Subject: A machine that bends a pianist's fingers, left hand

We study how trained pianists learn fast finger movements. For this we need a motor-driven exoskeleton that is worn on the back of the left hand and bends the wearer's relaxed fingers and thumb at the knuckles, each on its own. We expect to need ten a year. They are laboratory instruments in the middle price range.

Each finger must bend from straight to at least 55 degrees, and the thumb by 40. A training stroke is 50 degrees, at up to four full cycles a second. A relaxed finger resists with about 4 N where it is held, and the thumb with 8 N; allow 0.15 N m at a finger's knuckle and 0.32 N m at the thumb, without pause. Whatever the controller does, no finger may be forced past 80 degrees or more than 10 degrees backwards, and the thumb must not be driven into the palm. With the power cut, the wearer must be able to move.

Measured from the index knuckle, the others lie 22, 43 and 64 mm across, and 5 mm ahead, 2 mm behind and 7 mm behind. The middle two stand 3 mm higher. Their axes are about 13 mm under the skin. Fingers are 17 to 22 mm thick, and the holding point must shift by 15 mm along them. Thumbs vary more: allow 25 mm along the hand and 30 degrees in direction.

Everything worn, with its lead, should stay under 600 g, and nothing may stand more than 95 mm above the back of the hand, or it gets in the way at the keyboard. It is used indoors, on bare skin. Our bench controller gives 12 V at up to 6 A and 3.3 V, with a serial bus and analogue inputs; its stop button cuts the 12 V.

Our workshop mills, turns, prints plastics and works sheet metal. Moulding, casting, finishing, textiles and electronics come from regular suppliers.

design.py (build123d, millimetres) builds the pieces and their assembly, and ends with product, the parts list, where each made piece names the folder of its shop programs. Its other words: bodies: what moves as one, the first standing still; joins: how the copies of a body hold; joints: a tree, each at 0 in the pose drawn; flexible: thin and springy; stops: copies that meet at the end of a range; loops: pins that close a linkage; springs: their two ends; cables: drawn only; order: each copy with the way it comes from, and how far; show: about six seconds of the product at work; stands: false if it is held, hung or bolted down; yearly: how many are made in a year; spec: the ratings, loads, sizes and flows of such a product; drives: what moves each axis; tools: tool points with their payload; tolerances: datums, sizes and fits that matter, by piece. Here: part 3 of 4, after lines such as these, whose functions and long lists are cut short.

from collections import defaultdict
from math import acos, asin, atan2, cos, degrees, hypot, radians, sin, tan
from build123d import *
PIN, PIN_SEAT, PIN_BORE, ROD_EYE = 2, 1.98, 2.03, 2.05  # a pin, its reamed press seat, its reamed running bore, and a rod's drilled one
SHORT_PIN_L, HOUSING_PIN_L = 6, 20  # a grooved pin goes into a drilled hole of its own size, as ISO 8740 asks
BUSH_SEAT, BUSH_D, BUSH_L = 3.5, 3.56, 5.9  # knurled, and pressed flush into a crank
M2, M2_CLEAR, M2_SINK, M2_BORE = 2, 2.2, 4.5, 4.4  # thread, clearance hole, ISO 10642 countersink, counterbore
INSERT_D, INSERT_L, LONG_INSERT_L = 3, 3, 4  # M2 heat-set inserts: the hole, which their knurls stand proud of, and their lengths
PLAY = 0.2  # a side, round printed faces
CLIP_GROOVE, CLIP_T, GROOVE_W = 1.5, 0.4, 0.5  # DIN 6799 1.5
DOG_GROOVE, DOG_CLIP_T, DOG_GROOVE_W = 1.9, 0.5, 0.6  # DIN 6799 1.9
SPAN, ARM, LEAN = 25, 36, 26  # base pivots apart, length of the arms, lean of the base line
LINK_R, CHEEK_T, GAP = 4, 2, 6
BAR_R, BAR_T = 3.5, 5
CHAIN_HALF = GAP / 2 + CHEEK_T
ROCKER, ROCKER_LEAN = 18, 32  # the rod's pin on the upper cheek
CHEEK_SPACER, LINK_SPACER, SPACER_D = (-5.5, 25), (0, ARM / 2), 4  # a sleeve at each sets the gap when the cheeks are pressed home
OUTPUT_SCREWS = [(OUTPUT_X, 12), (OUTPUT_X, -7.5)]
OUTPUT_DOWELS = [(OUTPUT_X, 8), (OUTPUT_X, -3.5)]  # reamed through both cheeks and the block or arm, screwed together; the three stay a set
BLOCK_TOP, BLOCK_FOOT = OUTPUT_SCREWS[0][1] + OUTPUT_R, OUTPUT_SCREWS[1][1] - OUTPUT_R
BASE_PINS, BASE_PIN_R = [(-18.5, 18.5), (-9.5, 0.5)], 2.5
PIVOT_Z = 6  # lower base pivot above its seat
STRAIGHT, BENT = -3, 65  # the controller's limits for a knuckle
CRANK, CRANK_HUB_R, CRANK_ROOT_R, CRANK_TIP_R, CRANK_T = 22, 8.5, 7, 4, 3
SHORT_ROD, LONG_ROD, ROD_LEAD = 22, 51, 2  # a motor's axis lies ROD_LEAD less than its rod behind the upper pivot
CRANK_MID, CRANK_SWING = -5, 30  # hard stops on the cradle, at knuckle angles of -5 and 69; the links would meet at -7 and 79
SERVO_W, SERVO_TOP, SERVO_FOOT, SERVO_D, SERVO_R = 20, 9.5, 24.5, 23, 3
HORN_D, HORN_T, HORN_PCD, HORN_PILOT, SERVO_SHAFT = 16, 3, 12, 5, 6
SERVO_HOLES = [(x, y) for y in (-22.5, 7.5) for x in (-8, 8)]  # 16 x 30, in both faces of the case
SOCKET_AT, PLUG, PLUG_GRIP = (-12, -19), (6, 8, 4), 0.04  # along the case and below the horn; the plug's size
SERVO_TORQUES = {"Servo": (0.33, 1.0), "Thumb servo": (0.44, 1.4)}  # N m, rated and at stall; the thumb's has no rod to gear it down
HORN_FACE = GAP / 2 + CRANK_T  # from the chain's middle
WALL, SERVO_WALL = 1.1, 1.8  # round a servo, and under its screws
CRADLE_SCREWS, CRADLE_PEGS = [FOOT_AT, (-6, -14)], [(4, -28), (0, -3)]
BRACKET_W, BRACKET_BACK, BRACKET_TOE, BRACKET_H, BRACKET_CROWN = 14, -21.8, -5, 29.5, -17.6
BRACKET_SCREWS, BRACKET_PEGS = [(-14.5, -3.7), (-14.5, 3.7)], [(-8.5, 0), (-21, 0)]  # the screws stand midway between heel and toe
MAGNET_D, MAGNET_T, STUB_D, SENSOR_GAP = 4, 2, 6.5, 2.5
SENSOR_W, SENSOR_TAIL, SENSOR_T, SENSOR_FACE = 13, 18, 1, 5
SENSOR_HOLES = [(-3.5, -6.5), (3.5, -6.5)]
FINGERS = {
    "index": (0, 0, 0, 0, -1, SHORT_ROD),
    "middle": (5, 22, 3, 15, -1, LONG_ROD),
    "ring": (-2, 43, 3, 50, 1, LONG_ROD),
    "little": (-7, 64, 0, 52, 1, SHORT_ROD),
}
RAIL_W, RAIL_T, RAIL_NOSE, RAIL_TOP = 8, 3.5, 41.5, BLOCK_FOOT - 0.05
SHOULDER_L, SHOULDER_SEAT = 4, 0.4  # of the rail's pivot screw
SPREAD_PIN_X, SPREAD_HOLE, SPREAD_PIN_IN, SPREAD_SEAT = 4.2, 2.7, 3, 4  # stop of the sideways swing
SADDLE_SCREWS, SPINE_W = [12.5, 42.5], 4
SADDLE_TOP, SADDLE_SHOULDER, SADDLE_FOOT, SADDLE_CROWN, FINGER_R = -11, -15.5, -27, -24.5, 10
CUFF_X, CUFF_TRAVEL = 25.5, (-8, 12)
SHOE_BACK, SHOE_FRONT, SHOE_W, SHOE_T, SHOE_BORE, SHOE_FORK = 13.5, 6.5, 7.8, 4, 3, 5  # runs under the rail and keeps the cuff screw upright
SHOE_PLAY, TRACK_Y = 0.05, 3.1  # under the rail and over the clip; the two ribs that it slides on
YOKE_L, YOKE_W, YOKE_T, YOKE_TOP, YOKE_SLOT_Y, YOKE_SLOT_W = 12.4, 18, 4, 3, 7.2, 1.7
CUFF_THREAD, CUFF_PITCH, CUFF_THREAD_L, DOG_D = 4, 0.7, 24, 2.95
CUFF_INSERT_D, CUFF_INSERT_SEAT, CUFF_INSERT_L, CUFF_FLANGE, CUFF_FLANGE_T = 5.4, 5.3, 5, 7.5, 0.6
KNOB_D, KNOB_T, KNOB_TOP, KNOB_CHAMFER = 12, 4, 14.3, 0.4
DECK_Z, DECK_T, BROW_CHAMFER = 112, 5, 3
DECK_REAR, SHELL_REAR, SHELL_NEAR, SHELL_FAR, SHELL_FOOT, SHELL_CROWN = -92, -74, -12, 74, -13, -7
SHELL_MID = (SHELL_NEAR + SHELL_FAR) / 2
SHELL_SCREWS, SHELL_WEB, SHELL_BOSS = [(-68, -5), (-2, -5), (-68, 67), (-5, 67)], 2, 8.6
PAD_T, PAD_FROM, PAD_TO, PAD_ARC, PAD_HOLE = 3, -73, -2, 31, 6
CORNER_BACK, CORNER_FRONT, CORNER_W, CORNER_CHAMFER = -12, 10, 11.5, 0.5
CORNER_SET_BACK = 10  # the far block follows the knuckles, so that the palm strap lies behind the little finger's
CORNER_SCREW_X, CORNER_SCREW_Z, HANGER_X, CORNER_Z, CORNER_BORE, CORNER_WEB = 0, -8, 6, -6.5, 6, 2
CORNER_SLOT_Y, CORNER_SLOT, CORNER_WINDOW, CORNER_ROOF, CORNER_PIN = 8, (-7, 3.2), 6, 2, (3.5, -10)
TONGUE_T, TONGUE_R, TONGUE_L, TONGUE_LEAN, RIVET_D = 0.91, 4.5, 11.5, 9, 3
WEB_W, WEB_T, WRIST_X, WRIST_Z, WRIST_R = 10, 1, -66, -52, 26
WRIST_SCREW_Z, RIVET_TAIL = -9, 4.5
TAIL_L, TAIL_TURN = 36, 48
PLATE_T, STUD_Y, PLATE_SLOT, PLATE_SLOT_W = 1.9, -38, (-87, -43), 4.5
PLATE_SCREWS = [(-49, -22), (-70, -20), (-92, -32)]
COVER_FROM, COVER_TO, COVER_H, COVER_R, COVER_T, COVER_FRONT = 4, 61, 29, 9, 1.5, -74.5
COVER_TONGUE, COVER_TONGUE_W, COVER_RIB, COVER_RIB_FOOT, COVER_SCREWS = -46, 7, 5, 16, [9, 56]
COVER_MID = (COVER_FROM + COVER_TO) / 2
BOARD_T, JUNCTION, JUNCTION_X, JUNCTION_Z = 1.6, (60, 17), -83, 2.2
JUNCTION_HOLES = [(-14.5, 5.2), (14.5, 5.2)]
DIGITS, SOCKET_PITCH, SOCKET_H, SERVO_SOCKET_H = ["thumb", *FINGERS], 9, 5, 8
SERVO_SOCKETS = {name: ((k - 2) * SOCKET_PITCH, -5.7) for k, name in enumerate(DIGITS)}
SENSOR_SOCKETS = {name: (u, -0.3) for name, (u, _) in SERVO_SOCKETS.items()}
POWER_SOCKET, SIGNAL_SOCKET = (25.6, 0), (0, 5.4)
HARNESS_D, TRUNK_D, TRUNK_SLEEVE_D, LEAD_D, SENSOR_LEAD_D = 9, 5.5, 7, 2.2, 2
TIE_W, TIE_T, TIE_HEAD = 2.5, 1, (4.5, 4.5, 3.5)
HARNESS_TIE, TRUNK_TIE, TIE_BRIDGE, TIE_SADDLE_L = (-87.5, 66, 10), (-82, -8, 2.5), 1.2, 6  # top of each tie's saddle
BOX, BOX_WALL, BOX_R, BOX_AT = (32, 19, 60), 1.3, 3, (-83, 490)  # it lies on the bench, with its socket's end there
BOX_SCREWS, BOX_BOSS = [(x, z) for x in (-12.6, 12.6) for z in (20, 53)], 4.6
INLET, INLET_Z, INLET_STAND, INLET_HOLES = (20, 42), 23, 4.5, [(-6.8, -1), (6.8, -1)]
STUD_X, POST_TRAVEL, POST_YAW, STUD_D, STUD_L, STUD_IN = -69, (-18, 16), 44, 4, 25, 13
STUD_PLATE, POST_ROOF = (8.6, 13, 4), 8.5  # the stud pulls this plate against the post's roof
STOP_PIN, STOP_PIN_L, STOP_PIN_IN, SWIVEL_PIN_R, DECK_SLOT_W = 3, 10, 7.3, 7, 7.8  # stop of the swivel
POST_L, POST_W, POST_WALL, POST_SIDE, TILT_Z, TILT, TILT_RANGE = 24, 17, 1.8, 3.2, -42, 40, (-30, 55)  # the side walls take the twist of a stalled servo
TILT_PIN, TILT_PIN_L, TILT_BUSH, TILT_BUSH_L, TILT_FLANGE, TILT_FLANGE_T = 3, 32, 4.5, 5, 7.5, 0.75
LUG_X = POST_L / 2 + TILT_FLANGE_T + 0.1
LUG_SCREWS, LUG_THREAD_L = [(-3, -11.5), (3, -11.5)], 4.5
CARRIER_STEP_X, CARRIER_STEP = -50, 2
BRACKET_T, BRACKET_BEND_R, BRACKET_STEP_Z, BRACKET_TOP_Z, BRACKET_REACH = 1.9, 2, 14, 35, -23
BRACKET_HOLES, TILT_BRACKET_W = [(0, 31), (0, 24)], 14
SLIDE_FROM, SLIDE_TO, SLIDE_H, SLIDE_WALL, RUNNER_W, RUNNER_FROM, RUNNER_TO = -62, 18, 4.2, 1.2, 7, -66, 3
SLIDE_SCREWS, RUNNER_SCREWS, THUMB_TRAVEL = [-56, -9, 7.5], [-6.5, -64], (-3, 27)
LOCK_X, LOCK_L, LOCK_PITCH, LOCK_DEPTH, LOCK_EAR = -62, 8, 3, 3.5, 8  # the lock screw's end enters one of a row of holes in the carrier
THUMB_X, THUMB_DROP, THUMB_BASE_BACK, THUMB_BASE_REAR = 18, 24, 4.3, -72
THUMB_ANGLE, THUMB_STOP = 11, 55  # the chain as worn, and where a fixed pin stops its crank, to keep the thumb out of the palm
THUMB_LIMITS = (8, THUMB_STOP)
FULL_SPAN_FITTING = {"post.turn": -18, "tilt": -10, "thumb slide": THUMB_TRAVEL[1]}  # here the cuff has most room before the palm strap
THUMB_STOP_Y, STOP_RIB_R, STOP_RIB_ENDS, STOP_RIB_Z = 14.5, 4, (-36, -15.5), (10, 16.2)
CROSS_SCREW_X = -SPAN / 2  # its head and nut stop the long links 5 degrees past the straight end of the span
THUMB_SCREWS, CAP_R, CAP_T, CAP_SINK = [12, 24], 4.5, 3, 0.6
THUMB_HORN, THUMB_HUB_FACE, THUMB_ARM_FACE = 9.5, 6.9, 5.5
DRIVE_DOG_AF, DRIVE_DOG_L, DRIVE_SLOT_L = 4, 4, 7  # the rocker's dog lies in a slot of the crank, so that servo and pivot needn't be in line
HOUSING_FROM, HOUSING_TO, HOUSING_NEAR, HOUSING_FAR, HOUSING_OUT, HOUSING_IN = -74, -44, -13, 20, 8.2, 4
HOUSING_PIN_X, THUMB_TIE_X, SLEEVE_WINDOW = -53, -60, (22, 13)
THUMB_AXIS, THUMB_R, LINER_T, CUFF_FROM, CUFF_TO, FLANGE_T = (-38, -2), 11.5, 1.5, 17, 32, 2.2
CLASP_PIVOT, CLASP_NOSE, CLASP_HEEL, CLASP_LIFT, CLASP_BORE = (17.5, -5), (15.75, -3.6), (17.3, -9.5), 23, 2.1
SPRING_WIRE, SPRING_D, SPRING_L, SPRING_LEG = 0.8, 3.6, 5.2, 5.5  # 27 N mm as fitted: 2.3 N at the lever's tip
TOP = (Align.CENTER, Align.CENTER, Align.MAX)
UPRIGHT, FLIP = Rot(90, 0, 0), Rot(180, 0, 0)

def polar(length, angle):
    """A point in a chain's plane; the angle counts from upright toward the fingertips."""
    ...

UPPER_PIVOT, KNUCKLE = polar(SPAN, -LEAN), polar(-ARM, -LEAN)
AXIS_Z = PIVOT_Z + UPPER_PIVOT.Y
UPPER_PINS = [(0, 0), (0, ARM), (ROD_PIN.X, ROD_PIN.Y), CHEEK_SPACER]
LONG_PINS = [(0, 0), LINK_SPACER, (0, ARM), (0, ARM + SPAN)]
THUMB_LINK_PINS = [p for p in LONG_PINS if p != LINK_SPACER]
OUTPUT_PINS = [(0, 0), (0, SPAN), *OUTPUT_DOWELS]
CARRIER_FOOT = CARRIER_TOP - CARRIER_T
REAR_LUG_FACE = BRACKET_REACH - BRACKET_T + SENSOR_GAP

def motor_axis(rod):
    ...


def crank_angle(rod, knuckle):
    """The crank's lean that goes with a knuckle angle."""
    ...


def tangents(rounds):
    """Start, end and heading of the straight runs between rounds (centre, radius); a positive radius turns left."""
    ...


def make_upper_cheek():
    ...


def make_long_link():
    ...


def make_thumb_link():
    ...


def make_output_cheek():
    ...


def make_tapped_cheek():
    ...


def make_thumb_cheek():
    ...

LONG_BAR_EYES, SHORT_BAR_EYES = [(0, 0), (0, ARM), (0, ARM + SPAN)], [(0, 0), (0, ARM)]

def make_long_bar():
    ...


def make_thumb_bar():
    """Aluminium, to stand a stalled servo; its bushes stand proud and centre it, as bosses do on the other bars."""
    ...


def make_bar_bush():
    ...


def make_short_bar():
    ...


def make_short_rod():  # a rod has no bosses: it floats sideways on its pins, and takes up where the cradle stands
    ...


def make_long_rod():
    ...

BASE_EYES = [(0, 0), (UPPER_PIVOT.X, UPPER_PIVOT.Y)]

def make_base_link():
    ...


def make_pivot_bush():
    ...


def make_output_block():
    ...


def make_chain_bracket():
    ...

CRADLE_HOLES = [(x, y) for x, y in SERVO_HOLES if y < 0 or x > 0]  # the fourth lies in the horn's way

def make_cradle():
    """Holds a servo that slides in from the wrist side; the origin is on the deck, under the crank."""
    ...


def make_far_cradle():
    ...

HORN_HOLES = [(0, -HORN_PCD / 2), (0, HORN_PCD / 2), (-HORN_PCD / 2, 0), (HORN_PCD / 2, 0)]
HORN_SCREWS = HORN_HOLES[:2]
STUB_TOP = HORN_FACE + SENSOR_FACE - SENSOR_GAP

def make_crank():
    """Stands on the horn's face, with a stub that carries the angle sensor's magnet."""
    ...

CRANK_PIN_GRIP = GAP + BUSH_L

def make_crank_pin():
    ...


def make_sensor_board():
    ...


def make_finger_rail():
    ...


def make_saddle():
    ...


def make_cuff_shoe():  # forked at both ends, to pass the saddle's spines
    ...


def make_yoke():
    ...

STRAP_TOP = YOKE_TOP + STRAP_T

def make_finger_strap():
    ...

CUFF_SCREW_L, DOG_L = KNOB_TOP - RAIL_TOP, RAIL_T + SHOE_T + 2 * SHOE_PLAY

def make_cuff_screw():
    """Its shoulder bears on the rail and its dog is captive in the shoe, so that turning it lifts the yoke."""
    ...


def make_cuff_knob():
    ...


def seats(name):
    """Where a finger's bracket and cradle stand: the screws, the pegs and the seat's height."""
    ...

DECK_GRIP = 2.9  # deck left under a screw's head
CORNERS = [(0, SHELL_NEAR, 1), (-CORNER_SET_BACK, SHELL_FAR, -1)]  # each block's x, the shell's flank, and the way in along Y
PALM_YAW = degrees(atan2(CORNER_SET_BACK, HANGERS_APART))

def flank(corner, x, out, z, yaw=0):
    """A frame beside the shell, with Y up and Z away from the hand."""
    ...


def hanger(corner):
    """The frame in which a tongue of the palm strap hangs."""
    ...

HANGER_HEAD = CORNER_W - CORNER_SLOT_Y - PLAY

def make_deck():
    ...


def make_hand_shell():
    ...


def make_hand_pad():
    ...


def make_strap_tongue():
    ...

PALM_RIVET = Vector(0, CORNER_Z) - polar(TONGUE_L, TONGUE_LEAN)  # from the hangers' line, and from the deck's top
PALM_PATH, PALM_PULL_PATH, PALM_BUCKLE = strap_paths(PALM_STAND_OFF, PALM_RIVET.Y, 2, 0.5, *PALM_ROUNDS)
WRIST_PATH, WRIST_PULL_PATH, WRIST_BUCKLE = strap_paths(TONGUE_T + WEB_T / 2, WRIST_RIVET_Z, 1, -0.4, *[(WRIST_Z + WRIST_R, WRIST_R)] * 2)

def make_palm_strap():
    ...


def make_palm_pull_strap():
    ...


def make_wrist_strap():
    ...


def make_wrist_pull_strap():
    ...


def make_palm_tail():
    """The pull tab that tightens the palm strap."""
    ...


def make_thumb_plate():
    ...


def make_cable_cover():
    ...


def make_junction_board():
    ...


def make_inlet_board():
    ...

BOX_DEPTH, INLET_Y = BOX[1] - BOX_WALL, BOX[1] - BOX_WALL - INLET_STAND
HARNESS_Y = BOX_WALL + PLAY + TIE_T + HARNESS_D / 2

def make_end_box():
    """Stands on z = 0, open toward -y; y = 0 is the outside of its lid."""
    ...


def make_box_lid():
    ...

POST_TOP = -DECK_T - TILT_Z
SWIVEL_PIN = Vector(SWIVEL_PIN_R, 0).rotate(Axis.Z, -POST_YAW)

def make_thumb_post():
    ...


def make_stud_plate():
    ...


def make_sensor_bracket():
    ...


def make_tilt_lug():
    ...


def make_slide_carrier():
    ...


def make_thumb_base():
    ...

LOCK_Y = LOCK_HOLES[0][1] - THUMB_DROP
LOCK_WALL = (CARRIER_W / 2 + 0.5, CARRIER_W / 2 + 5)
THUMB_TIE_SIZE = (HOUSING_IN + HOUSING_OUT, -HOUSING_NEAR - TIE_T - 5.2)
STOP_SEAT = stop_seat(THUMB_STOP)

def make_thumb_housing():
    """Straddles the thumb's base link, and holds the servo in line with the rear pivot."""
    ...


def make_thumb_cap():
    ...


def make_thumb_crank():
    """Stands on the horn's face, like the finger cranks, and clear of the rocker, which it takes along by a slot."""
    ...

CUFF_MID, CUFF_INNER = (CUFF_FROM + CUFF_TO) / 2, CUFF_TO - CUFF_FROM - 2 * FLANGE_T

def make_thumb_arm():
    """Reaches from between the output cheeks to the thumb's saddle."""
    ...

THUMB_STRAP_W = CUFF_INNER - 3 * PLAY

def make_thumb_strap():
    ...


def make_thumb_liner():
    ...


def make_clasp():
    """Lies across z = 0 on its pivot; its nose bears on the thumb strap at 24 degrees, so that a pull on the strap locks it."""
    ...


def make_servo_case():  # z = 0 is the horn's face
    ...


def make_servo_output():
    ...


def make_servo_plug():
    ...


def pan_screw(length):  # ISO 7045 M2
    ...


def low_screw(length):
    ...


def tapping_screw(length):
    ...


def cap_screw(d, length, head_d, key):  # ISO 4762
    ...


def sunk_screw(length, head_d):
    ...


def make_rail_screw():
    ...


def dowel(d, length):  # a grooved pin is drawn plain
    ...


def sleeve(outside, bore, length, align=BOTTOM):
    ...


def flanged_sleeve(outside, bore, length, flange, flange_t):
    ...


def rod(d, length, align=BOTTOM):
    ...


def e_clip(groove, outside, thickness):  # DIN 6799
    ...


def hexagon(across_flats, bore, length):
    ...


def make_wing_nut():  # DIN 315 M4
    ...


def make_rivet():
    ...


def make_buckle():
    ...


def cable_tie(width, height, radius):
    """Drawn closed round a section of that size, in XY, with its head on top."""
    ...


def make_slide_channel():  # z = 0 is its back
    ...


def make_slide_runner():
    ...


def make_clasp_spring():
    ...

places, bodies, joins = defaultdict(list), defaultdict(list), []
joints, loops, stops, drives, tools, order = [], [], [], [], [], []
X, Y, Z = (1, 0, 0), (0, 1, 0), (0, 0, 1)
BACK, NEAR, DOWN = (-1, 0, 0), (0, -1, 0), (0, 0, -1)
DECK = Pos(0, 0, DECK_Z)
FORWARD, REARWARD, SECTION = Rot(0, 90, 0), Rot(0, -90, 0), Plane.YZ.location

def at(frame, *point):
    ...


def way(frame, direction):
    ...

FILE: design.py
def fit(piece, body, place, **held):
    """Adds a copy to a body; held names its joins, as press=[copies]."""
    places[piece].append(place)
    copy = f"{piece}-{len(places[piece])}"
    bodies[body].append(copy)
    joins.extend([copy, other, kind] for kind, others in held.items() for other in others)
    return copy


def put(copies, direction=Z, travel=12, frame=None):
    """A step of the order; the direction counts in the frame, or else in the first copy's own place."""
    copies = [copies] if isinstance(copies, str) else copies
    if frame is None:
        piece, _, number = copies[0].rpartition("-")
        frame = places[piece][int(number) - 1]
    return {"put": copies, "from": way(frame, direction), "travel": travel}


def in_place(copy, how):
    return {"put": [copy], "in_place": how}


def group(name, first, *steps):
    """Builds a group aside, and gives the name that puts it in."""
    order.append({"group": name, "steps": [{"put": [first] if isinstance(first, str) else first}, *steps]})
    return "@" + name


def hinge(name, on, moves, frame, point=(0, 0), **more):
    joints.append({"name": name, "type": "hinge", "on": on, "moves": moves, "at": at(frame, *point), "axis": way(frame, DOWN), **more})


def loop(first, second, frame, point, **more):
    loops.append({"between": [first, second], "at": at(frame, *point), "axis": way(frame, DOWN), **more})


def stop_both_ends(joint, limits, *between):
    stops.extend({"joint": joint, "at": limit, "between": list(between)} for limit in limits)


def inserts(body, host, frames, piece="Insert"):
    return [fit(piece, body, frame, press=[host]) for frame in frames]


def cheek_pair(pieces, body, frame, pin_places, also=()):
    """Two cheeks with their pins pressed in. The first is the far one, which is built aside with the pins and with what sets the gap."""
    far, near = [fit(piece, body, frame * Pos(0, 0, s * (GAP + CHEEK_T) / 2)) for piece, s in zip(pieces, (-1, 1))]
    pins = [fit("Pivot pin", body, frame * Pos(*p, -CHAIN_HALF), press=[far, near, *(also if p in OUTPUT_DOWELS else ())]) for p in pin_places]
    return far, near, group(f"{body} far cheek", far, put(pins), *[put(copy, frame=frame) for copy in also])


def chain(name, base_body, frame, angle, rockers, links, filler, screw_side, long_piece="Long bar"):
    """A double parallelogram on its base link; rockers and links each give a piece, its pins and its spacers.
    Gives the frames and copies that the drive and the cuff need, and the steps."""
    rocker, link, long_bar, short_bar, output = [f"{name} {part}" for part in ("rocker", "link", "long bar", "short bar", "output")]
    swing, lean = Rot(0, 0, -angle), Rot(0, 0, LEAN)
    rocker_frame, link_frame = frame * Pos(UPPER_PIVOT) * swing, frame * swing
    output_frame = frame * Pos(KNUCKLE + polar(ARM, angle)) * swing
    bars = [fit(piece, body, frame * Pos(KNUCKLE + polar(r, angle)) * lean) for piece, body, r in ((long_piece, long_bar, ARM), ("Short bar", short_bar, ARM + SPAN))]
    if long_piece == "Thumb bar":
        bushes = [fit("Bar bush", long_bar, places[long_piece][0] * Pos(*p), press=bars[:1]) for p in LONG_BAR_EYES]
        bars[0] = group(f"{name} bushed bar", bars[0], put(bushes))

    def spaced_pair(body, place, piece, pin_places, spacers):
        return cheek_pair([piece] * 2, body, place, pin_places, [fit(spacer, body, place * Pos(*p, -GAP / 2)) for p, spacer in spacers.items()])

    _, near_link, link_group = spaced_pair(link, link_frame, *links)
    _, near_rocker, rocker_group = spaced_pair(rocker, rocker_frame, *rockers)
    block = fit(filler, output, output_frame)
    _, near_output, output_group = cheek_pair(["Tapped cheek", "Output cheek"][::screw_side], output, output_frame, OUTPUT_PINS, [block])
    facing = Pos() if screw_side > 0 else FLIP
    screws = [fit("Cheek screw", output, output_frame * Pos(*p) * facing * Pos(0, 0, CHAIN_HALF)) for p in OUTPUT_SCREWS]
    hinge(link, base_body, link, link_frame)
    hinge(long_bar, rocker, long_bar, rocker_frame, (0, ARM))
    hinge(short_bar, link, short_bar, link_frame, (0, ARM + SPAN))
    hinge(output, long_bar, output, output_frame)
    loop(long_bar, link, link_frame, (0, ARM))
    loop(short_bar, output, output_frame, (0, SPAN))
    steps = [put(link_group, DOWN, frame=frame), *[put(copy, frame=frame) for copy in (*bars, near_link)], put(output_group, DOWN, 45, frame),
             put(near_output), put(screws), put(rocker_group, DOWN, frame=frame)]
    return rocker_frame, near_rocker, output_frame, block, steps


def servo(name, unit, body, frame, crank_piece, crank_frame, screw_places):
    """A servo with its crank screwed on; both frames lie on the horn's face."""
    crank_body, (rated, peak) = f"{name} crank", SERVO_TORQUES[unit]
    case, horn = fit(f"{unit} case", body, frame), fit(f"{unit} output", crank_body, crank_frame)
    crank = fit(crank_piece, crank_body, crank_frame)
    screws = [fit("Horn screw", crank_body, crank_frame * Pos(*p)) for p in screw_places]
    drives.append({"joint": name, "by": [case, horn], "rated": rated, "peak": peak, "speed": 600, "brake": False})
    return case, crank, [[case, horn], put(crank), put(screws)]


def cuff(name, frame, block):
    """Rail, saddle and strap under a finger's output block; the frame has X along the finger and Z up."""
    rail_body, cuff_body, shoe_body = f"{name} rail", f"{name} cuff", f"{name} shoe"
    rail, saddle = fit("Finger rail", rail_body, frame * Pos(0, 0, RAIL_TOP)), fit("Saddle", rail_body, frame)
    screws = [fit("Saddle screw", rail_body, frame * Pos(x, 0, RAIL_TOP)) for x in SADDLE_SCREWS]
    pivot = fit("Rail screw", f"{name} output", frame * Pos(0, 0, BLOCK_FOOT + SHOULDER_SEAT - SHOULDER_L) * FLIP)
    stop = fit("Spread pin", f"{name} output", frame * Pos(SPREAD_PIN_X, 0, BLOCK_FOOT + SPREAD_PIN_IN) * FLIP, press=[block])
    here = frame * Pos(CUFF_X, 0)
    # The screw turns in its insert, and lifts the yoke for fingers of 15 to 25; here screw and yoke are one body
    screw = fit("Cuff screw", cuff_body, here * Pos(0, 0, RAIL_TOP))
    knob = fit("Cuff knob", cuff_body, here * Pos(0, 0, KNOB_TOP), glue=[screw])
    shoe = fit("Cuff shoe", shoe_body, here * Pos(0, 0, RAIL_TOP - RAIL_T - SHOE_PLAY))
    clip = fit("Cuff clip", cuff_body, here * Pos(0, 0, RAIL_TOP - DOG_L - DOG_CLIP_T))
    yoke = fit("Yoke", cuff_body, here * Pos(0, 0, YOKE_TOP))
    strap = fit("Finger strap", cuff_body, here, glue=[yoke])
    insert = fit("Cuff insert", cuff_body, here * Pos(0, 0, STRAP_TOP), press=[yoke])
    spread = round(degrees(asin((SPREAD_HOLE - PIN) / 2 / SPREAD_PIN_X)), 1)
    hinge(f"{name} spread", f"{name} output", rail_body, frame * Pos(0, 0, RAIL_TOP), range=[-spread, spread], holds_by="load")
    stop_both_ends(f"{name} spread", (-spread, spread), rail, stop)
    slide = {"type": "slide", "on": rail_body, "at": at(here, 0, 0, RAIL_TOP), "axis": way(frame, X)}
    joints.append({**slide, "name": cuff_body, "moves": cuff_body, "range": list(CUFF_TRAVEL), "holds_by": [strap, saddle]})
    joints.append({**slide, "name": shoe_body, "moves": shoe_body})  # it runs in the saddle's channel, and the screw's dog takes it along
    loop(shoe_body, cuff_body, here * Pos(0, 0, RAIL_TOP - RAIL_T - SHOE_T / 2), (0, 0))
    stop_both_ends(cuff_body, CUFF_TRAVEL, screw, rail)
    tools.append({"on": saddle, "at": at(here, 0, 0, SADDLE_CROWN), "payload_kg": 0.4})
    yoke_group = group(f"{name} yoke", yoke, in_place(strap, "threaded"), put(insert), put(screw, travel=25), put(knob))

    def through_loop(copy, rise):
        return {"put": [copy], "path": [way(frame, (0, 0, rise)), way(frame, (35, 0, 0))]}

    rail_group = group(f"{name} rail with cuff", rail, through_loop(yoke_group, 11), through_loop(shoe, -6), put(clip, BACK, 5), through_loop(saddle, -7), put(screws))
    return [put(stop), put(rail_group, DOWN, frame=frame), put(pivot)]


def finger(name):
    """One finger's chain and drive. Gives the steps that put them on the deck."""
    x, y, rise, angle, side, rod_length = FINGERS[name]
    seat = DECK * Pos(x, y, rise)
    frame = seat * Pos(0, 0, PIVOT_Z) * UPRIGHT
    rocker, crank_body, rod_body = f"{name} rocker", f"{name} crank", f"{name} rod"
    lean, axis = crank_angle(rod_length, angle), motor_axis(rod_length)
    hinge(name, "deck", crank_body, frame, (axis.X, axis.Y), range=[round(crank_angle(rod_length, a) - lean, 1) for a in (STRAIGHT, BENT)])
    hinge(rocker, "deck", rocker, frame, BASE_EYES[1])

    base = fit("Base link", "deck", frame)
    rockers, links = ("Upper cheek", UPPER_PINS, {CHEEK_SPACER: "Spacer"}), ("Long link", LONG_PINS, {LINK_SPACER: "Spacer"})
    _, near_cheek, output_frame, block, steps = chain(name, "deck", frame, angle, rockers, links, "Output block", 1)
    crank_eye, rocker_eye = axis + polar(CRANK, lean), UPPER_PIVOT + polar(ROCKER, angle - ROCKER_LEAN)
    along = rocker_eye - crank_eye
    rod_frame = frame * Pos(crank_eye) * Rot(0, 0, -degrees(atan2(along.X, along.Y)))
    rod_copy = fit("Short rod" if rod_length == SHORT_ROD else "Long rod", rod_body, rod_frame)
    hinge(rod_body, crank_body, rod_body, rod_frame)
    loop(rod_body, rocker, rod_frame, (0, rod_length))
    bracket = fit("Chain bracket", "deck", seat)
    bracket_group = group(f"{name} bracket", bracket, put(inserts("deck", bracket, [seat * Pos(*p) * FLIP for p in BRACKET_SCREWS], "Long insert")))
    base_pins = [fit("Bracket pin", "deck", frame * Pos(*p, -BRACKET_W / 2), press=[bracket, base]) for p in BASE_PINS]
    chain_group = group(f"{name} chain", base, *steps, put(rod_copy, frame=frame), put(near_cheek), *cuff(name, output_frame * Rot(-90, 0, 0), block),
                        put(bracket_group, (-cos(radians(LEAN)), -sin(radians(LEAN)), 0), 15, frame), put(base_pins, travel=16))

    cradle_seat = seat * Pos(axis.X, 0)
    drive = cradle_seat * Pos(0, 0, AXIS_Z) * Rot(0, 0, 90 - 90 * side) * UPRIGHT  # Z along the shaft, toward the chain
    horn_face = drive * Pos(0, 0, -HORN_FACE)
    crank_frame = horn_face * Rot(0, 0, -side * lean)
    cradle = fit("Cradle" if side < 0 else "Far cradle", "deck", cradle_seat)
    case, crank, servo_steps = servo(name, "Servo", "deck", horn_face, "Crank", crank_frame, [(*p, CRANK_T) for p in HORN_SCREWS])
    mounts = [fit("Servo screw", "deck", horn_face * Pos(side * u, v, SERVO_WALL - HORN_T)) for u, v in CRADLE_HOLES]
    stop_both_ends(name, [round(CRANK_MID + s * CRANK_SWING - lean, 1) for s in (-1, 1)], crank, cradle)
    bush = fit("Pivot bush", crank_body, crank_frame * Pos(0, CRANK, CRANK_T - BUSH_L / 2), press=[crank])
    magnet = fit("Magnet", crank_body, crank_frame * Pos(0, 0, STUB_TOP - MAGNET_T), glue=[crank])
    plug = fit("Servo plug", "deck", horn_face * Pos(-side * (SERVO_W / 2 - 1), *SOCKET_AT), press=[case])
    board_back = drive * Pos(0, 0, SENSOR_FACE + SENSOR_T)
    board = fit("Sensor board", "deck", board_back * Rot(0, 180, 0))
    board_screws = [fit("Tapping screw", "deck", board_back * Pos(*p)) for p in SENSOR_HOLES]
    drive_group = group(f"{name} drive", cradle, put(inserts("deck", cradle, [cradle_seat * Pos(u, -side * v) * FLIP for u, v in CRADLE_SCREWS])),
                        put(group(f"{name} servo", *servo_steps, put(bush), put(magnet)), BACK, 30, DECK), put(mounts), put(board, frame=drive), put(board_screws), put(plug, BACK, 8, DECK))
    pin_head = crank_frame * Pos(0, CRANK, CRANK_T + GAP)
    pin, clip = fit("Crank pin", crank_body, pin_head), fit("E-clip", crank_body, pin_head * Pos(0, 0, -CRANK_PIN_GRIP - CLIP_T) * Rot(0, 0, -90))
    screws = [fit("Deck screw", "deck", DECK * Pos(*p, rise - DECK_GRIP) * FLIP) for p in seats(name)[0]]
    return [put(drive_group, Z, 50, DECK), put(screws[2:]), {"put": [chain_group], "path": [[0, 0, 3], [70, 0, 20]]}, put(screws[:2]), put(pin, travel=14), put(clip, BACK, 5)]


POST = DECK * Pos(STUD_X, STUD_Y, TILT_Z) * Rot(0, 0, POST_YAW)
CARRIER = POST * Rot(-TILT, 0, 0)
THUMB_BASE = CARRIER * Pos(THUMB_X, 0, -THUMB_DROP) * Rot(-90, 0, 0)


def thumb_cuff(frame, arm):
    section = frame * Pos(CUFF_MID, *THUMB_AXIS)
    liner, strap = fit("Thumb liner", "thumb output", section, glue=[arm]), fit("Thumb strap", "thumb output", section, glue=[arm])
    pivot = section * SECTION * Pos(*CLASP_PIVOT)
    clasp = fit("Clasp", "clasp", pivot)
    pin = fit("Clasp pin", "thumb output", pivot * Pos(0, 0, -BRACKET_W / 2), press=[arm])  # the clasp turns on its plain half
    coil = pivot * Pos(0, 0, PLAY - THUMB_STRAP_W / 2)
    spring = fit("Clasp spring", "thumb output", coil)
    hinge("clasp", "thumb output", "clasp", pivot, range=[0, CLASP_LIFT])
    stop_both_ends("clasp", (0, CLASP_LIFT), clasp, strap)
    tips = [at(coil, SPRING_D / 2, s * SPRING_LEG, z) for s, z in ((-1, SPRING_WIRE / 2), (1, SPRING_L - SPRING_WIRE / 2))]
    springs.append({"copy": spring, "from": ["thumb output", tips[0]], "to": ["clasp", tips[1]]})
    tools.append({"on": arm, "at": at(section), "payload_kg": 0.8})
    return [put(liner, X, 16), in_place(strap, "wound"), put(clasp, X, 8), put(spring, X, 8), put(pin, DOWN, 16)]


def thumb():
    """The outrigger, its slide and the thumb's chain. Gives the steps that hang them on the deck."""
    post = fit("Thumb post", "post", POST)
    top = POST * Pos(0, 0, POST_TOP)
    stud_plate = fit("Stud plate", "post", top * Pos(0, 0, -POST_ROOF), glue=[post])
    stud = fit("Stud", "post", top * Pos(0, 0, STUD_L - STUD_IN), glue=[stud_plate])
    swivel_pin = fit("Stop pin", "post", top * Pos(SWIVEL_PIN) * Pos(0, 0, -STOP_PIN_IN), press=[post])
    bushes = [fit("Tilt bush", "post", POST * turned * Pos(0, 0, POST_L / 2), press=[post]) for turned in (FORWARD, REARWARD)]
    bracket = fit("Sensor bracket", "post", POST)
    bracket_screws = [fit("Tapping screw", "post", POST * Pos(-POST_L / 2 - BRACKET_T, *p) * REARWARD) for p in BRACKET_HOLES]
    board_frame = POST * Pos(BRACKET_REACH - BRACKET_T - SENSOR_T, 0) * SECTION * Rot(0, 0, 180)
    board = fit("Sensor board", "post", board_frame)
    board_screws = [fit("Sensor screw", "post", board_frame * Pos(*p) * FLIP) for p in SENSOR_HOLES]
    washer = fit("Washer", "post", DECK * Pos(STUD_X, STUD_Y))
    nut = fit("Wing nut", "wing nut", DECK * Pos(STUD_X, STUD_Y, 0.8) * Rot(0, 0, 70))
    swivel = round(degrees(asin((DECK_SLOT_W - STOP_PIN) / 2 / SWIVEL_PIN_R)), 1)
    joints.append({"name": "post", "type": "turn-slide", "on": "deck", "moves": "post", "at": at(top), "axis": list(X), "about": list(Z),
                   "range": {"slide": list(POST_TRAVEL), "turn": [-swivel, swivel]}, "after": {"wing nut": 180}, "holds_by": [washer, "Thumb plate-1"]})
    joints.append({"name": "wing nut", "type": "screw", "on": "post", "moves": "wing nut", "at": at(top), "axis": list(Z), "pitch": 0.7, "range": [0, 9 * 360], "comes_out": True})
    stops.extend({"joint": "post.slide", "at": limit, "between": [copy, "Deck-1"]} for limit, copy in zip(POST_TRAVEL, (stud, swivel_pin)))
    stop_both_ends("post.turn", (-swivel, swivel), swivel_pin, "Deck-1")

    carrier = fit("Slide carrier", "carrier", CARRIER * Rot(-90, 0, 0))
    lug_frame = CARRIER * Pos(LUG_X, 0) * SECTION
    lug = fit("Tilt lug", "carrier", lug_frame * Pos(0, 0, CHEEK_T / 2))
    lug_screws = [fit("Horn screw", "carrier", lug_frame * Pos(*p, CHEEK_T)) for p in LUG_SCREWS]
    shaft = fit("Tilt pin", "carrier", lug_frame * Pos(0, 0, CHEEK_T - TILT_PIN_L), press=[lug])
    magnet = fit("Magnet", "carrier", CARRIER * Pos(REAR_LUG_FACE + MAGNET_T, 0) * REARWARD, glue=[carrier])
    slide_back = CARRIER * Pos(0, 0, CARRIER_FOOT)
    channel, runner = fit("Slide channel", "carrier", slide_back), fit("Slide runner", "thumb base", slide_back)
    slide_screws = [fit("Link screw" if x < CARRIER_STEP_X else "Horn screw", "carrier", slide_back * Pos(x, 0, -SLIDE_WALL) * FLIP) for x in SLIDE_SCREWS]
    hinge("tilt", "post", "carrier", POST * FORWARD, range=list(TILT_RANGE), holds_by="posed")  # it is free, and the wearer's thumb carries it
    stop_both_ends("tilt", TILT_RANGE, carrier, post)

    base = fit("Thumb base", "thumb base", THUMB_BASE)
    cross_screw_copy = fit("Cross screw", "thumb base", THUMB_BASE * Pos(CROSS_SCREW_X, 0, BAR_T / 2))
    cross_nut = fit("Cross nut", "thumb base", THUMB_BASE * Pos(CROSS_SCREW_X, 0, -BAR_T / 2) * FLIP * Rot(0, 0, 30))
    base_group = group("thumb base link", base, put(cross_screw_copy), put(cross_nut))
    housing = fit("Thumb housing", "thumb base", THUMB_BASE)
    housing_pin = fit("Housing pin", "thumb base", THUMB_BASE * Pos(HOUSING_PIN_X, 0, HOUSING_NEAR), press=[housing, base])
    runner_screws = [fit(piece, "thumb base", THUMB_BASE * Pos(x, y) * Rot(-90, 0, 0)) for piece, x, y in zip(("Base screw", "Housing screw"), RUNNER_SCREWS, (BAR_R, HOUSING_OUT))]
    lock_insert = fit("Long insert", "thumb base", THUMB_BASE * Pos(LOCK_X, LOCK_Y, LOCK_WALL[1]), press=[housing])
    lock_frame = THUMB_BASE * Pos(LOCK_X, LOCK_Y, LOCK_WALL[1])  # the screw seats on its head, and only its end's flank takes load
    lock = fit("Lock screw", "slide lock", lock_frame)
    tie = fit("Thumb tie", "thumb base", THUMB_BASE * Pos(THUMB_TIE_X, (HOUSING_OUT - HOUSING_IN) / 2, HOUSING_NEAR + TIE_T + THUMB_TIE_SIZE[1] / 2) * SECTION * Rot(0, 0, 180), tie=[housing])
    joints.append({"name": "thumb slide", "type": "slide", "on": "carrier", "moves": "thumb base", "at": at(slide_back), "axis": way(CARRIER, X),
                   "range": list(THUMB_TRAVEL), "after": {"slide lock": 9 * 360}, "holds_by": [lock, carrier]})
    joints.append({"name": "slide lock", "type": "screw", "on": "thumb base", "moves": "slide lock", "at": at(lock_frame), "axis": way(lock_frame, Z), "pitch": 0.4, "range": [0, 20 * 360], "comes_out": True})
    stop_both_ends("thumb slide", THUMB_TRAVEL, runner, channel)

    frame = THUMB_BASE * Rot(0, 0, 90 - LEAN)
    refitted = {"wing nut": 180, "slide lock": 9 * 360, **FULL_SPAN_FITTING}
    hinge("thumb", "thumb base", "thumb crank", frame, BASE_EYES[1], range=[limit - THUMB_ANGLE for limit in THUMB_LIMITS], after=refitted)
    hinge("thumb rocker", "thumb base", "thumb rocker", frame, BASE_EYES[1])
    inner, outer = [(0, y) for y in THUMB_SCREWS]
    rockers = ("Thumb cheek", UPPER_PINS[:2], {inner: "Tapped spacer", outer: "Spacer"})
    links = ("Thumb link", THUMB_LINK_PINS, {LINK_SPACER: "Tapped spacer"})
    rocker_frame, motor_cheek, output_frame, arm, steps = chain("thumb", "thumb base", frame, THUMB_ANGLE, rockers, links, "Thumb arm", -1, "Thumb bar")
    link_screws = [fit("Link screw", "thumb link", frame * Rot(0, 0, -THUMB_ANGLE) * Pos(*LINK_SPACER) * facing * Pos(0, 0, CHAIN_HALF)) for facing in (Pos(), FLIP)]
    horn_face = THUMB_BASE * Pos(-SPAN, 0, THUMB_HORN) * Rot(0, 0, -90) * Rot(0, 180, 0)
    crank_frame = rocker_frame * Pos(0, 0, THUMB_HORN) * Rot(0, 180, 0)
    case, crank, servo_steps = servo("thumb", "Thumb servo", "thumb base", horn_face, "Thumb crank", crank_frame, [(*p, THUMB_HORN - THUMB_HUB_FACE) for p in HORN_HOLES])
    mounts = [fit("Horn screw", "thumb base", horn_face * Pos(*p, -HORN_T - SERVO_D - SERVO_WALL) * FLIP) for p in SERVO_HOLES]
    plug = fit("Servo plug", "thumb base", horn_face * Pos(SERVO_W / 2 - 1, *SOCKET_AT), press=[case])
    cap_frame = rocker_frame * Pos(0, 0, -CHAIN_HALF) * Rot(0, 180, 0)
    cap = fit("Thumb cap", "thumb rocker", cap_frame)
    cap_screws = [fit(piece, "thumb rocker", cap_frame * Pos(*p, CAP_T - CAP_SINK)) for piece, p in (("Cheek screw", inner), ("Cap screw", outer))]
    dog = fit("Drive dog", "thumb rocker", rocker_frame * Pos(*outer, CHAIN_HALF) * Rot(0, 0, 90))
    loop("thumb crank", "thumb rocker", rocker_frame, (*outer, CHAIN_HALF + DRIVE_DOG_L / 2), type="slot", along=way(rocker_frame, Y))
    stop = fit("Stop pin", "thumb base", THUMB_BASE * Pos(*STOP_SEAT, STOP_RIB_Z[1] - STOP_PIN_L), press=[housing])
    stops.append({"joint": "thumb", "at": THUMB_STOP - THUMB_ANGLE, "between": [stop, crank]})

    motor = group("thumb drive", housing, put(lock_insert), put(group("thumb servo", *servo_steps), X, 40, THUMB_BASE), put(mounts), put(plug, Y, 8, THUMB_BASE))
    linkage = group("thumb chain", carrier, put(magnet), put([channel, runner], DOWN), put(slide_screws), put(base_group, Y, frame=THUMB_BASE), put(runner_screws[0]),
                    *steps, put(motor_cheek), *[put(screw) for screw in link_screws], put(cap), put(cap_screws[0]), *thumb_cuff(output_frame, arm),
                    put(motor, BACK, 75, THUMB_BASE), put(housing_pin, DOWN, 22), put(runner_screws[1], travel=17), put(dog), put(cap_screws[1], travel=17),
                    put(stop), put(lock), in_place(tie, "tied"))
    module = group("thumb module", post, put(stud_plate, Y, 16), put(stud, travel=17), put(swivel_pin), *[put(b) for b in bushes], put(linkage, DOWN, 20, CARRIER),
                   put(lug), put(lug_screws), put(shaft, travel=34), put(bracket, BACK), put(bracket_screws), put(board, DOWN), put(board_screws))
    return [put(module, DOWN, 20, DECK), put(washer), put(nut)]


def strap_end(frame, lean):
    """A tongue that hangs from the frame's origin, with its rivet; the frame's Z points away from the hand."""
    frame = frame * Rot(0, 0, lean)
    return fit("Strap tongue", "deck", frame), fit("Rivet", "deck", frame * Pos(0, -TONGUE_L, TONGUE_T / 2 + WEB_T))

def on_strap(frame, path, run, share):
    """A frame in the middle of a strap's thickness, Y along one of its straight runs."""
    start, end, heading = tangents(path)[run]
    point = start + (end - start) * share
    return frame * Pos(0, point.X, point.Y) * Rot(heading, 0, 0)


PALM = DECK * Pos(HANGER_X - CORNER_SET_BACK / 2, SHELL_MID) * Rot(0, 0, PALM_YAW) * Pos(PALM_RIVET.X, -SHELL_MID)


def harness():
    """Shell, pad and straps under the deck."""
    shell = fit("Hand shell", "deck", DECK)
    screws = [fit("Tapping screw", "deck", DECK * Pos(*p, -DECK_T - SHELL_WEB) * FLIP) for p in SHELL_SCREWS]
    pad = fit("Hand pad", "deck", DECK * Pos((PAD_FROM + PAD_TO) / 2, 0), glue=[shell])
    steps, straps = [put(shell, DOWN), put(screws), put(pad, DOWN)], []
    # The tongues swing on their screws, and the pull straps run through the buckles; here all count with the deck
    for name, frame, place in (("Palm", PALM, PALM_BUCKLE), ("Wrist", DECK * Pos(WRIST_X, 0), WRIST_BUCKLE)):
        strap, pull_strap = [fit(f"{name} {part}", "deck", frame) for part in ("strap", "pull strap")]
        buckle = fit("Buckle", "deck", frame * place, sew=[strap], clamp=[pull_strap])  # the strap is sewn round the buckle's bar, and drawn straight
        straps += [in_place(strap, "wound"), {"put": [buckle], "along": strap}, in_place(pull_strap, "threaded")]
    tail = fit("Palm tail", "deck", on_strap(PALM, PALM_PULL_PATH, 0, 0.5) * Pos(0, 0, -WEB_T) * Rot(0, 0, 180 - TAIL_TURN), sew=["Palm pull strap-1"])
    for corner in CORNERS:
        x, y, side = corner
        pin = fit("Short pin", "deck", DECK * Pos(x + CORNER_FRONT - SHORT_PIN_L, y - side * CORNER_PIN[0], CORNER_PIN[1]) * FORWARD, press=["Deck-1"])
        block_screw = fit("Tapping screw", "deck", DECK * flank(corner, x + CORNER_SCREW_X, CORNER_WEB, CORNER_SCREW_Z))
        palm_tongue, palm_rivet = strap_end(DECK * hanger(corner), -side * TONGUE_LEAN)
        hanger_screw = fit("Hanger screw", "deck", DECK * hanger(corner) * Pos(0, 0, HANGER_HEAD))
        wrist_tongue, wrist_rivet = strap_end(DECK * flank(corner, WRIST_X, TONGUE_T / 2, WRIST_SCREW_Z), 0)
        wrist_screw = fit("Tapping screw", "deck", DECK * flank(corner, WRIST_X, TONGUE_T, WRIST_SCREW_Z))
        steps += [put(pin), put(block_screw, travel=16), put(palm_tongue, DOWN, frame=DECK), put(hanger_screw), put(wrist_tongue), put(wrist_screw)]
        straps += [put(palm_rivet), put(wrist_rivet)]
    return [*steps, *straps, put(tail, DOWN)]


JUNCTION_FRAME = DECK * Pos(JUNCTION_X, COVER_MID, JUNCTION_Z) * Rot(0, 0, 90)
BOX_FRAME = Pos(*BOX_AT, BOX[1]) * Rot(0, 180, 0) * UPRIGHT  # on its back, with the harness's end toward the hand
INLET_FRAME = BOX_FRAME * Pos(0, INLET_Y, INLET_Z) * UPRIGHT


def wiring():
    """The junction board under its cover, and the box at the harness's end."""
    board = fit("Junction board", "deck", JUNCTION_FRAME)
    board_screws = [fit("Tapping screw", "deck", JUNCTION_FRAME * Pos(*p, BOARD_T)) for p in JUNCTION_HOLES]
    cover = fit("Cable cover", "deck", DECK)
    cover_screws = [fit("Tapping screw", "deck", DECK * Pos(DECK_REAR - COVER_T, y, -DECK_T / 2) * REARWARD) for y in COVER_SCREWS]
    ties = [fit(piece, "deck", DECK * Pos(seat) * Pos(0, 0, (d - TIE_BRIDGE) / 2) * UPRIGHT, tie=["Deck-1"])
            for piece, seat, d in (("Harness tie", HARNESS_TIE, HARNESS_D), ("Trunk tie", TRUNK_TIE, TRUNK_D))]
    # The box lies on the bench at the harness's end; here it counts with the deck
    box, inlet, lid = fit("End box", "deck", BOX_FRAME), fit("Inlet board", "deck", INLET_FRAME), fit("Box lid", "deck", BOX_FRAME)
    inlet_screws = [fit("Tapping screw", "deck", INLET_FRAME * Pos(*p, BOARD_T)) for p in INLET_HOLES]
    lid_screws = [fit("Tapping screw", "deck", BOX_FRAME * UPRIGHT * Pos(*p)) for p in BOX_SCREWS]
    grip = fit("Box tie", "deck", BOX_FRAME * Pos(0, HARNESS_Y, BOX[2] - BOX_WALL - TIE_HEAD[1] / 2))  # takes a pull on the harness, against the box's wall
    end = group("end box", box, put(inlet, travel=20), put(inlet_screws, travel=20), in_place(grip, "tied"), put(lid, NEAR), put(lid_screws))
    return [put(board), put(board_screws), *[in_place(tie, "tied") for tie in ties], put(cover, BACK, 50), put(cover_screws), put(end, Y, 20, DECK)]


springs = []
deck = fit("Deck", "deck", DECK)
plate = fit("Thumb plate", "deck", DECK)
plate_inserts = inserts("deck", deck, [DECK * Pos(*p, -PLATE_T) for p in PLATE_SCREWS])
plate_screws = [fit("Plate screw", "deck", DECK * Pos(*p)) for p in PLATE_SCREWS]
main_steps = [{"put": [deck]}, put(plate_inserts), put(plate), put(plate_screws)]
for digit in ("middle", "ring", "index", "little"):
    main_steps += finger(digit)
main_steps += harness() + thumb() + wiring()
order += main_steps


def cable(d, finish, *route):
    """A route's stations are (body, frame, point, direction)."""
    return {"d": d, "finish": finish, "through": [[body, at(frame, *point), way(frame, Vector(heading).normalized())] for body, frame, point, heading in route]}


def on_deck(*stations):
    return [("deck", DECK, point, heading) for point, heading in stations]


def down_into(socket, heading, radius, height=SOCKET_H):
    """The last bend of a lead, down into a socket of the junction board."""
    mouth = Vector(JUNCTION_X - socket[1], COVER_MID + socket[0], JUNCTION_Z + BOARD_T + height)
    return on_deck((mouth + (Vector(Z) - Vector(heading)) * radius, heading), (mouth, DOWN))


def servo_lead(name, *stations):
    x, y, rise, _, side, rod_length = FINGERS[name]
    plug = (x + motor_axis(rod_length).X - SERVO_W / 2 - 2, y + side * (HORN_FACE - SOCKET_AT[1]), rise + AXIS_Z + SOCKET_AT[0])
    return cable(LEAD_D, "dark grey rubber", *on_deck((plug, BACK), *stations), *down_into(SERVO_SOCKETS[name], (0, -side, 0), 7.5, SERVO_SOCKET_H))


def sensor_lead(name, *stations):
    x, y, rise, _, side, rod_length = FINGERS[name]
    plug = (x + motor_axis(rod_length).X, y - side * (SENSOR_FACE + SENSOR_T + 1.5), rise + AXIS_Z - SENSOR_TAIL)
    return cable(SENSOR_LEAD_D, "dark grey rubber", *on_deck((plug, DOWN), *stations), *down_into(SENSOR_SOCKETS[name], BACK, 6.5))


TRUNK_START = Vector(TRUNK_TIE) + Vector(0, 3, TRUNK_D / 2)
TRUNK_SLEEVE, TRUNK_END = (-42, 12, 18), (-27, 11, 21)  # behind the post
HARNESS_START = Vector(HARNESS_TIE) + Vector(0, -5, HARNESS_D / 2)
HARNESS_END = (0, HARNESS_Y, BOX[2] - 4.5)

# Electrics. The controller and its supply stand on the bench; they reach the end box by one 10-way Micro-Fit plug.
#   12 V, 5.9 A with all five at stall: certified 72 W bench supply, latching stop button in the plus lead (it cuts all five drives at once),
#     6 A fuse and surge diode on the inlet board, red lead of the harness (2 x 2 cores, 3 A a pin), 100 uF on the junction board.
#   3.3 V, 50 mA: from the controller, by the white lead of the harness (8 cores), which also carries the bus and the five angles.
#   Servos, 1.1 A each at stall and the thumb's 1.5 A: driver, encoder and heat cut-out in the case, all on one half-duplex bus, each by its own
#     3-core lead (24 AWG, 2 A a pin) from J11 (thumb, through the trunk) and J12 to J15 (index to little) of the junction board.
#     Each lead has a fuse of its own there, F1 (2 A) and F2 to F5 (1.5 A), which the supply's 6 A opens within a second.
#   Angle sensors, 10 mA each: on the four cranks and on the thumb's tilt, each by a 3-core lead from J21 (thumb) to J25,
#     into an analogue input of the controller.
#   There is no brake and no fan: without power the wearer can turn the servos back.
cables = [  # a lead of several cores is drawn as one
    servo_lead("index", ((-62, -24, 16.5), BACK), ((-77.5, -7, 19.5), Y)),
    servo_lead("middle", ((-77.2, 7, 21), Y)),
    servo_lead("ring", ((-81.5, 61, 19), NEAR)),
    servo_lead("little", ((-64, 89, 18), BACK), ((-79, 74, 23), NEAR)),
    sensor_lead("index", ((-31, 13, 4), Y), ((-31, 23, 4), Y), ((-39, 31, 4), BACK), ((-58, 31, 4), BACK)),
    sensor_lead("middle", ((-60.5, 30, 7.5), BACK)),
    sensor_lead("ring", ((-67.5, 36, 8), BACK)),
    sensor_lead("little", ((-38, 51, 4), NEAR), ((-38, 42, 4), NEAR), ((-46, 34, 4), BACK), ((-65, 34, 4), BACK), ((-71.5, 42, 8), (0, 1, 0.7))),
    cable(LEAD_D, "dark grey rubber", *on_deck((TRUNK_START, Y)), *down_into(SERVO_SOCKETS["thumb"], Y, 7.5, SERVO_SOCKET_H)),
    cable(SENSOR_LEAD_D, "dark grey rubber", *on_deck((TRUNK_START, Y)), *down_into(SENSOR_SOCKETS["thumb"], Y, 7.5)),
    cable(TRUNK_D, "black rubber", *on_deck((TRUNK_START, NEAR), ((-83, -22, 5), (-0.2, -1, 0)), ((-94, -46, 5), (-0.7, -0.7, 0)), ((-106, -57, 3.5), (-0.7, -0.6, -0.3))),
          ("post", POST, (-57, 14, 32), DOWN), ("post", POST, TRUNK_SLEEVE, X)),
    cable(TRUNK_SLEEVE_D, "black rubber", ("post", POST, TRUNK_SLEEVE, X), ("post", POST, TRUNK_END, (1, 0, 0.3))),  # shrink sleeve, where the leads part
    cable(SENSOR_LEAD_D, "dark grey rubber", *[("post", POST, point, heading) for point, heading in (
        (TRUNK_END, (1, 0, 0.3)), ((-19, 7, 25), (0, -1, 0.4)), ((-23.5, 0.5, 25), (-1, -0.3, -0.5)), ((REAR_LUG_FACE - SENSOR_GAP - SENSOR_T - 1.5, 0, SENSOR_TAIL), DOWN))]),
    cable(LEAD_D, "dark grey rubber", *[("post", POST, point, heading) for point, heading in (
        (TRUNK_END, (1, 0, 0.3)), ((-19, 6, 28), (0.2, -0.8, 0.7)), ((-26, -3, 34), (-1, -0.3, 0)), ((-43, -6, 19), DOWN))],
        *[("thumb base", THUMB_BASE, point, heading) for point, heading in (
            ((-57, 3, -17.5), (0, 1, 0.3)), ((-57, 11, -8), Z), ((-56, 11, 8), (0.1, 0.1, 1)), ((-47, 20, 23), (1, 0.4, 0.5)),
            ((SOCKET_AT[0] - SPAN, SERVO_W / 2 + 2, THUMB_HORN - SOCKET_AT[1]), NEAR))]),
    cable(2, "red rubber", *on_deck((HARNESS_START, NEAR)), *down_into(POWER_SOCKET, NEAR, 6)[1:]),
    cable(2, "white rubber", *on_deck((HARNESS_START, NEAR)), *down_into(SIGNAL_SOCKET, NEAR, 6.5)),
    cable(HARNESS_D, "black fabric", *on_deck((HARNESS_START, Y), ((-86, 90, 14.5), Y)), *[("deck", BOX_FRAME, (0, HARNESS_Y, z), DOWN) for z in (BOX[2] + 18, HARNESS_END[2])]),
    *[cable(2, finish, ("deck", BOX_FRAME, HARNESS_END, DOWN), ("deck", INLET_FRAME, (0, INLET[1] / 2, z), NEAR)) for finish, z in (("red rubber", BOARD_T + 3), ("white rubber", -1.5))],
]


def copies(piece, shape):
    return [place * shape for place in places[piece]]


if __name__ == "__main__":
    assembly = Compound(children=[
        *copies("Deck", make_deck()),  # Deck
        *copies("Hand shell", make_hand_shell()),  # Hand shell
        *copies("Cable cover", make_cable_cover()),  # Cable cover
        *copies("End box", make_end_box()),  # End box
        *copies("Box lid", make_box_lid()),  # Box lid
        *copies("Cradle", make_cradle()),  # Cradle
        *copies("Far cradle", make_far_cradle()),  # Far cradle
        *copies("Crank", make_crank()),  # Crank
        *copies("Chain bracket", make_chain_bracket()),  # Chain bracket
        *copies("Saddle", make_saddle()),  # Saddle
        *copies("Yoke", make_yoke()),  # Yoke
        *copies("Thumb post", make_thumb_post()),  # Thumb post
        *copies("Slide carrier", make_slide_carrier()),  # Slide carrier
        *copies("Thumb housing", make_thumb_housing()),  # Thumb housing
        *copies("Thumb cap", make_thumb_cap()),  # Thumb cap
        *copies("Thumb crank", make_thumb_crank()),  # Thumb crank
        *copies("Thumb arm", make_thumb_arm()),  # Thumb arm
        *copies("Clasp", make_clasp()),  # Clasp
        *copies("Upper cheek", make_upper_cheek()),  # Upper cheek
        *copies("Long link", make_long_link()),  # Long link
        *copies("Thumb link", make_thumb_link()),  # Thumb link
        *copies("Output cheek", make_output_cheek()),  # Output cheek
        *copies("Tapped cheek", make_tapped_cheek()),  # Tapped cheek
        *copies("Thumb cheek", make_thumb_cheek()),  # Thumb cheek
        *copies("Output block", make_output_block()),  # Output block
        *copies("Finger rail", make_finger_rail()),  # Finger rail
        *copies("Tilt lug", make_tilt_lug()),  # Tilt lug
        *copies("Thumb plate", make_thumb_plate()),  # Thumb plate
        *copies("Stud plate", make_stud_plate()),  # Stud plate
        *copies("Base link", make_base_link()),  # Base link
        *copies("Long bar", make_long_bar()),  # Long bar
        *copies("Thumb bar", make_thumb_bar()),  # Thumb bar
        *copies("Short bar", make_short_bar()),  # Short bar
        *copies("Short rod", make_short_rod()),  # Short rod
        *copies("Long rod", make_long_rod()),  # Long rod
        *copies("Thumb base", make_thumb_base()),  # Thumb base
        *copies("Cuff shoe", make_cuff_shoe()),  # Cuff shoe
        *copies("Sensor bracket", make_sensor_bracket()),  # Sensor bracket
        *copies("Strap tongue", make_strap_tongue()),  # Strap tongue
        *copies("Pivot bush", make_pivot_bush()),  # Pivot bush
        *copies("Bar bush", make_bar_bush()),  # Bar bush
        *copies("Crank pin", make_crank_pin()),  # Crank pin
        *copies("Cuff screw", make_cuff_screw()),  # Cuff screw
        *copies("Cuff knob", make_cuff_knob()),  # Cuff knob
        *copies("Finger strap", make_finger_strap()),  # Finger strap
        *copies("Thumb strap", make_thumb_strap()),  # Thumb strap
        *copies("Palm strap", make_palm_strap()),  # Palm strap
        *copies("Palm pull strap", make_palm_pull_strap()),  # Palm pull strap
        *copies("Wrist strap", make_wrist_strap()),  # Wrist strap
        *copies("Wrist pull strap", make_wrist_pull_strap()),  # Wrist pull strap
        *copies("Palm tail", make_palm_tail()),  # Palm tail
        *copies("Hand pad", make_hand_pad()),  # Hand pad
        *copies("Thumb liner", make_thumb_liner()),  # Thumb liner
        *copies("Sensor board", make_sensor_board()),  # Sensor board
        *copies("Junction board", make_junction_board()),  # Junction board
        *copies("Inlet board", make_inlet_board()),  # Inlet board
        *copies("Servo case", make_servo_case()),  # Servo case
        *copies("Servo output", make_servo_output()),  # Servo output
        *copies("Thumb servo case", make_servo_case()),  # Thumb servo case
        *copies("Thumb servo output", make_servo_output()),  # Thumb servo output
        *copies("Servo plug", make_servo_plug()),  # Servo plug
        *copies("Slide channel", make_slide_channel()),  # Slide channel
        *copies("Slide runner", make_slide_runner()),  # Slide runner
        *copies("Rail screw", make_rail_screw()),  # Rail screw
        *copies("E-clip", e_clip(CLIP_GROOVE, 4, CLIP_T)),  # E-clip
        *copies("Cuff clip", e_clip(DOG_GROOVE, 4.5, DOG_CLIP_T)),  # Cuff clip
        *copies("Wing nut", make_wing_nut()),  # Wing nut
        *copies("Lock screw", cap_screw(M2, LOCK_L, 3.8, 1.5)),  # Lock screw
        *copies("Cross screw", pan_screw(8)),  # Cross screw
        *copies("Cross nut", hexagon(4, M2, 1.6)),  # Cross nut
        *copies("Drive dog", hexagon(DRIVE_DOG_AF, M2, DRIVE_DOG_L)),  # Drive dog
        *copies("Rivet", make_rivet()),  # Rivet
        *copies("Buckle", make_buckle()),  # Buckle
        *copies("Clasp spring", make_clasp_spring()),  # Clasp spring
        *copies("Pivot pin", dowel(PIN, 2 * CHAIN_HALF)),  # Pivot pin
        *copies("Bracket pin", dowel(PIN, BRACKET_W)),  # Bracket pin
        *copies("Clasp pin", dowel(PIN, BRACKET_W)),  # Clasp pin
        *copies("Short pin", dowel(PIN, SHORT_PIN_L)),  # Short pin
        *copies("Spread pin", dowel(PIN, SHORT_PIN_L)),  # Spread pin
        *copies("Stop pin", dowel(STOP_PIN, STOP_PIN_L)),  # Stop pin
        *copies("Housing pin", dowel(PIN, HOUSING_PIN_L)),  # Housing pin
        *copies("Tilt pin", dowel(TILT_PIN, TILT_PIN_L)),  # Tilt pin
        *copies("Cheek screw", low_screw(10)),  # Cheek screw
        *copies("Horn screw", low_screw(5)),  # Horn screw
        *copies("Link screw", low_screw(4)),  # Link screw
        *copies("Servo screw", sunk_screw(5, 3.8)),  # Servo screw
        *copies("Cap screw", low_screw(16)),  # Cap screw
        *copies("Sensor screw", pan_screw(3)),  # Sensor screw
        *copies("Base screw", pan_screw(10)),  # Base screw
        *copies("Housing screw", pan_screw(16)),  # Housing screw
        *copies("Deck screw", cap_screw(M2, 6, 3.8, 1.5)),  # Deck screw
        *copies("Tapping screw", tapping_screw(6.5)),  # Tapping screw
        *copies("Hanger screw", sunk_screw(10, 3.8)),  # Hanger screw
        *copies("Saddle screw", sunk_screw(10, 3.8)),  # Saddle screw
        *copies("Plate screw", sunk_screw(5, 4.48)),  # Plate screw
        *copies("Insert", sleeve(INSERT_D, M2, INSERT_L, TOP)),  # Insert
        *copies("Long insert", sleeve(INSERT_D, M2, LONG_INSERT_L, TOP)),  # Long insert
        *copies("Cuff insert", flanged_sleeve(CUFF_INSERT_D, CUFF_THREAD, CUFF_INSERT_L, CUFF_FLANGE, CUFF_FLANGE_T)),  # Cuff insert
        *copies("Tilt bush", flanged_sleeve(TILT_BUSH, TILT_PIN + 0.04, TILT_BUSH_L - TILT_FLANGE_T, TILT_FLANGE, TILT_FLANGE_T)),  # Tilt bush
        *copies("Spacer", sleeve(SPACER_D, M2_CLEAR, GAP)),  # Spacer
        *copies("Tapped spacer", sleeve(SPACER_D, M2, GAP)),  # Tapped spacer
        *copies("Washer", sleeve(9, 4.3, 0.8)),  # Washer
        *copies("Stud", rod(STUD_D, STUD_L, TOP)),  # Stud
        *copies("Magnet", rod(MAGNET_D, MAGNET_T)),  # Magnet
        *copies("Harness tie", cable_tie(HARNESS_D, HARNESS_D + TIE_BRIDGE, HARNESS_D / 2 - 0.01)),  # Harness tie
        *copies("Box tie", cable_tie(HARNESS_D, HARNESS_D, HARNESS_D / 2 - 0.01)),  # Box tie
        *copies("Trunk tie", cable_tie(TRUNK_D, TRUNK_D + TIE_BRIDGE, TRUNK_D / 2 - 0.01)),  # Trunk tie
        *copies("Thumb tie", cable_tie(*THUMB_TIE_SIZE, 0.1)),  # Thumb tie
    ])


def made(material, finish, *names, **more):
    return {name: {"folder": name.lower().replace(" ", "_"), "material": material, "finish": finish, **more} for name in names}


def thread(male, d, pitch, start, end):
    return {"male": male, "d": d, "pitch": pitch, "from": list(start), "to": list(end)}


def grooved_pin(d, length):
    return {"bought": f"grooved pin {d} x {length}, stainless steel, ISO 8740", "material": "stainless steel 303", "finish": "stainless steel"}


def special_screw(name, length, start=0, d=M2, pitch=0.4):
    return {"bought": name, "material": "stainless steel 304", "finish": "stainless steel", "threads": [thread(True, d, pitch, (0, 0, -start), (0, 0, -length))]}
